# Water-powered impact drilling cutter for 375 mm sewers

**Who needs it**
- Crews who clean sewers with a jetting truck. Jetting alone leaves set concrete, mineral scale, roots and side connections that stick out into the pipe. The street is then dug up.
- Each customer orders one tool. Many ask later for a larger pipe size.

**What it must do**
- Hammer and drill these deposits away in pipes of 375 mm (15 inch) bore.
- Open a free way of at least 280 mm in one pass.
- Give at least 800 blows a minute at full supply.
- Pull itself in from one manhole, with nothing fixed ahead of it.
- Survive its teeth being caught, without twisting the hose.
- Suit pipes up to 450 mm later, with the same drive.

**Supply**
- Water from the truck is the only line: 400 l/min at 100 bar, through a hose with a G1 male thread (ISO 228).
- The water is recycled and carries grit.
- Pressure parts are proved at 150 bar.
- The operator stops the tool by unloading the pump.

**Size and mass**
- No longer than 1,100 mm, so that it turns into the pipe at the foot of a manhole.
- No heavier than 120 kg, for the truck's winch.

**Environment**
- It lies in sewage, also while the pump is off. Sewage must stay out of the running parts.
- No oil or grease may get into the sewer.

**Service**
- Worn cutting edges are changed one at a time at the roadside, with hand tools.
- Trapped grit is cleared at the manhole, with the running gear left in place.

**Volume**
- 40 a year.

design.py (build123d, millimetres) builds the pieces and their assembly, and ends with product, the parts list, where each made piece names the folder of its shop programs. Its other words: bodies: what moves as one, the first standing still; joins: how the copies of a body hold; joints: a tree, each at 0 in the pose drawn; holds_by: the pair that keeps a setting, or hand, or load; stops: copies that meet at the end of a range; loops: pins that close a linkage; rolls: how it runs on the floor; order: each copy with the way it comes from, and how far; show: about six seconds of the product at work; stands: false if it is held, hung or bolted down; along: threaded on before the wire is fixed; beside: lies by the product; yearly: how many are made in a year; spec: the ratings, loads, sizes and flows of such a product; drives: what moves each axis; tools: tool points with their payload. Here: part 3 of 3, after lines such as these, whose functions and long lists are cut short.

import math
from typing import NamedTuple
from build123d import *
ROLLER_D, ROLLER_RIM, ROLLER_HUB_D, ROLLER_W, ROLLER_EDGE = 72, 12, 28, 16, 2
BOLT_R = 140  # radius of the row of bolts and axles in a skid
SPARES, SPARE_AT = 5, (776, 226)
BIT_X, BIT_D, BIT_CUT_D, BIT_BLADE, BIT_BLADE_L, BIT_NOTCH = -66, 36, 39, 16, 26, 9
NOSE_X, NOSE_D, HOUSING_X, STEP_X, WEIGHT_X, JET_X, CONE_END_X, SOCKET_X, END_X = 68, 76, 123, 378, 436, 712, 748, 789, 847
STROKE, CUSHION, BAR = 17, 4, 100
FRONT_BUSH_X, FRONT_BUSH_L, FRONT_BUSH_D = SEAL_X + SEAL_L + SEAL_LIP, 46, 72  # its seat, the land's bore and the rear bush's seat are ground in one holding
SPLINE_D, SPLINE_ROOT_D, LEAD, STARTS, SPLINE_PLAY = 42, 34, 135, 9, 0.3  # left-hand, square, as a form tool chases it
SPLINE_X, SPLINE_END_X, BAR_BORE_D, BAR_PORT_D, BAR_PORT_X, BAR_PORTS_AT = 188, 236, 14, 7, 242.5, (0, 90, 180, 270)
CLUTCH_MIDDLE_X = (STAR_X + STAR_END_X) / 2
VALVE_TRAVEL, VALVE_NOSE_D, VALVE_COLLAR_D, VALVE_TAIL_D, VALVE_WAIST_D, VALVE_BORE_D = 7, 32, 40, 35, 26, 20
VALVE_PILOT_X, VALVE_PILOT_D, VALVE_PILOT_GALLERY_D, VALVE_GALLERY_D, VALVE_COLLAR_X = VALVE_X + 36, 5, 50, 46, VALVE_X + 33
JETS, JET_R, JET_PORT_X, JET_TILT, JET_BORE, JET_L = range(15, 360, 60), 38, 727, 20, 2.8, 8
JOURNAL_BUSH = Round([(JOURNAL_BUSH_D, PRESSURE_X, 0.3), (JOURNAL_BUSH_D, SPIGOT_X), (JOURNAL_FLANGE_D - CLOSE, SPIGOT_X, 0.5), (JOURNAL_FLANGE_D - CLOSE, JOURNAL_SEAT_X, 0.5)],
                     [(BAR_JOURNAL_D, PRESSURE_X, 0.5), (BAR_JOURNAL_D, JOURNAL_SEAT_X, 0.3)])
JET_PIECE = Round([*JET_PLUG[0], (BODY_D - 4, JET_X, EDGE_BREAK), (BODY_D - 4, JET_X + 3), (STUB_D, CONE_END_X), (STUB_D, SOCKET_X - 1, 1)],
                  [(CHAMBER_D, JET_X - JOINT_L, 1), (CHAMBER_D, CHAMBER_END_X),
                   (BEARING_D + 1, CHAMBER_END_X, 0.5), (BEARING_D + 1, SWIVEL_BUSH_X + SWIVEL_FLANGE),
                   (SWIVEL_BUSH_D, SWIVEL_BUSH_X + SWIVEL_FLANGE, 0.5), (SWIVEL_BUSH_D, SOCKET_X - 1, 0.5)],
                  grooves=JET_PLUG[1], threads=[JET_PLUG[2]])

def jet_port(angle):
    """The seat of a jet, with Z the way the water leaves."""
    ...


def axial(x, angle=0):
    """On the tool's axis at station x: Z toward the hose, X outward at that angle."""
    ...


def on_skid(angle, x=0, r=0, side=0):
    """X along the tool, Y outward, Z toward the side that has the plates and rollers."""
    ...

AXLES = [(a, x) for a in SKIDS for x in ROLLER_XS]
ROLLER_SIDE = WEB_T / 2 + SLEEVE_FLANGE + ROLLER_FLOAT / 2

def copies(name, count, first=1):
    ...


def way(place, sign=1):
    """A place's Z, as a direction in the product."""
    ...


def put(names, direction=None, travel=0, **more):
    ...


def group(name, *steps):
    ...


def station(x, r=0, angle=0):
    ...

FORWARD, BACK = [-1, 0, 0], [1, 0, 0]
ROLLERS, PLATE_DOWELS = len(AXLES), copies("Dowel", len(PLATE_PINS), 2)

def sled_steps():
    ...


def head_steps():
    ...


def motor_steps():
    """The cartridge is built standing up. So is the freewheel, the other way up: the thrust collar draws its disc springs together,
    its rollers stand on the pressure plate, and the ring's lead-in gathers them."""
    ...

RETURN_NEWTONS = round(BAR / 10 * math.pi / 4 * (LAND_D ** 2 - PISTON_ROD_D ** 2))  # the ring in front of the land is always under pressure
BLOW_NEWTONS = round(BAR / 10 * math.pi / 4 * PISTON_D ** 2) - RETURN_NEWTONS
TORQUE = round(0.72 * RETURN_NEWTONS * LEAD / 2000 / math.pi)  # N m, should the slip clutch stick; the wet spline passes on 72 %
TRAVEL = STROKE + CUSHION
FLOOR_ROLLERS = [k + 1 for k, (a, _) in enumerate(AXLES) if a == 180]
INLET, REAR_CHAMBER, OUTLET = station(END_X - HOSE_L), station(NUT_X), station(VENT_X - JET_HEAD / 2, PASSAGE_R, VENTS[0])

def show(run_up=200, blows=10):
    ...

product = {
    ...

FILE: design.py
    "joints": [
        # The head turns one way only, and only because the freewheel locks
        {"name": "head", "type": "turn-slide", "on": "sled", "moves": "head", "at": station(FRONT_BUSH_X + FRONT_BUSH_L / 2), "axis": FORWARD, "range": {"slide": [0, TRAVEL]}},
        {"name": "spline", "type": "screw", "on": "head", "moves": "freewheel", "at": station(SPLINE_X + 20), "axis": FORWARD, "pitch": -LEAD, "range": [0, 360 * TRAVEL / LEAD]},
        {"name": "clutch", "type": "hinge", "on": "sled", "moves": "clutch", "at": station(CLUTCH_MIDDLE_X), "axis": FORWARD, "holds_by": ["Pressure plate-1", "Clutch ring-1"]},
        {"name": "valve", "type": "slide", "on": "sled", "moves": "valve", "at": station(VALVE_PILOT_X), "axis": BACK, "range": [0, VALVE_TRAVEL], "holds_by": "load"},
        {"name": "swivel", "type": "hinge", "on": "sled", "moves": "swivel", "at": station(CONE_END_X), "axis": BACK},
        *[{"name": f"roller {k + 1}", "type": "hinge", "on": "sled", "moves": f"roller {k + 1}", "axis": way(on_skid(a)),
           "at": list(on_skid(a, x, BOLT_R, ROLLER_SIDE + ROLLER_W / 2).position)} for k, (a, x) in enumerate(AXLES)],
    ],
    "loops": [{"between": ["freewheel", "sled"], "at": station(JOURNAL_BUSH.x + JOURNAL_BUSH.length / 2), "axis": FORWARD}],  # the rifle bar turns in the journal bush
    "rolls": {"along": FORWARD, "wheels": [[f"roller {k}", f"Roller-{k}"] for k in FLOOR_ROLLERS]},
    "stops": [
        {"joint": "head.slide", "at": 0, "between": ["Helical nut-1", "Friction washer-1"]},
        {"joint": "head.slide", "at": TRAVEL, "between": ["Guide ring-1", "Cylinder-1"]},
        {"joint": "valve", "at": 0, "between": ["Valve sleeve-1", "Valve body-1"]},
        {"joint": "valve", "at": VALVE_TRAVEL, "between": ["Valve sleeve-1", "Valve cover-1"]},
    ],
    # The only supply is water, 400 l/min at 100 bar: there is no cable, board or sensor, and the truck's unloader stops the tool.
    # Six jets take 300 l/min and push the sled with 650 N. The one piston takes the rest and drives both axes of the head: on its
    # return the freewheel locks the rifle bar, so that the spline turns the head; on the blow the bar overruns. Unloaded, 1000
    # blows make 200 turns a minute; the turns fall as the teeth bite. The hose is the accumulator: it gives a blow's 40 cm3.
    "drives": [{"joint": "head.slide", "by": ["Cylinder-1", "Piston-1"], "rated": RETURN_NEWTONS, "peak": BLOW_NEWTONS, "speed": 800}],
    "tools": [{"on": "Centre bit-1", "at": station(BIT_X), "payload_kg": 0}],  # it carries nothing but its own head
    "order": [group("bit", put("Centre bit-1"), put(copies("Bit tip", 2), FORWARD, 20)), *motor_steps(), *sled_steps(), *head_steps()],
    "show": show(),
    "stands": False,
    "beside": [*copies("Roller", SPARES, ROLLERS + 1), *copies("Roller bush", SPARES, ROLLERS + 1),
               *copies("Roller O-ring", 2 * SPARES, 2 * ROLLERS + 1)],
    "spec": {
        "grams": 100000,
        "mates": [["Hose socket-1", "G1"]],
        "work": [{"drive": "head.slide", "by": "fluid", "out": "spline", "travel": 360 * TRAVEL / LEAD, "newtons": 1000 * TORQUE, "rated": RETURN_NEWTONS}],
        "loads": [*[{"in": f"{name}-1", "bar": BAR} for name in ("Hose socket", "Swivel spindle", "Jet piece", "Counterweight", "Housing", "Cylinder")],
                  {"joint": "head.turn", "newton_metres": TORQUE},
                  *[{"on": f"{name}-1", "newtons": BLOW_NEWTONS, "way": BACK} for name in ("Centre bit", "Chisel tooth", "Root blade")]],
        "flows": [
            {"of": "water", "bar": BAR, "in": INLET, "out": list((axial(JET_PIECE.x) * jet_port(JETS[0])).position)},
            {"of": "water", "bar": BAR, "in": INLET, "out": REAR_CHAMBER, "open": {"valve": VALVE_TRAVEL}, "shut": {"valve": 0}},
            {"of": "water", "bar": BAR, "in": REAR_CHAMBER, "out": OUTLET, "open": {"valve": 0}, "shut": {"valve": VALVE_TRAVEL}},
        ],
    },
}
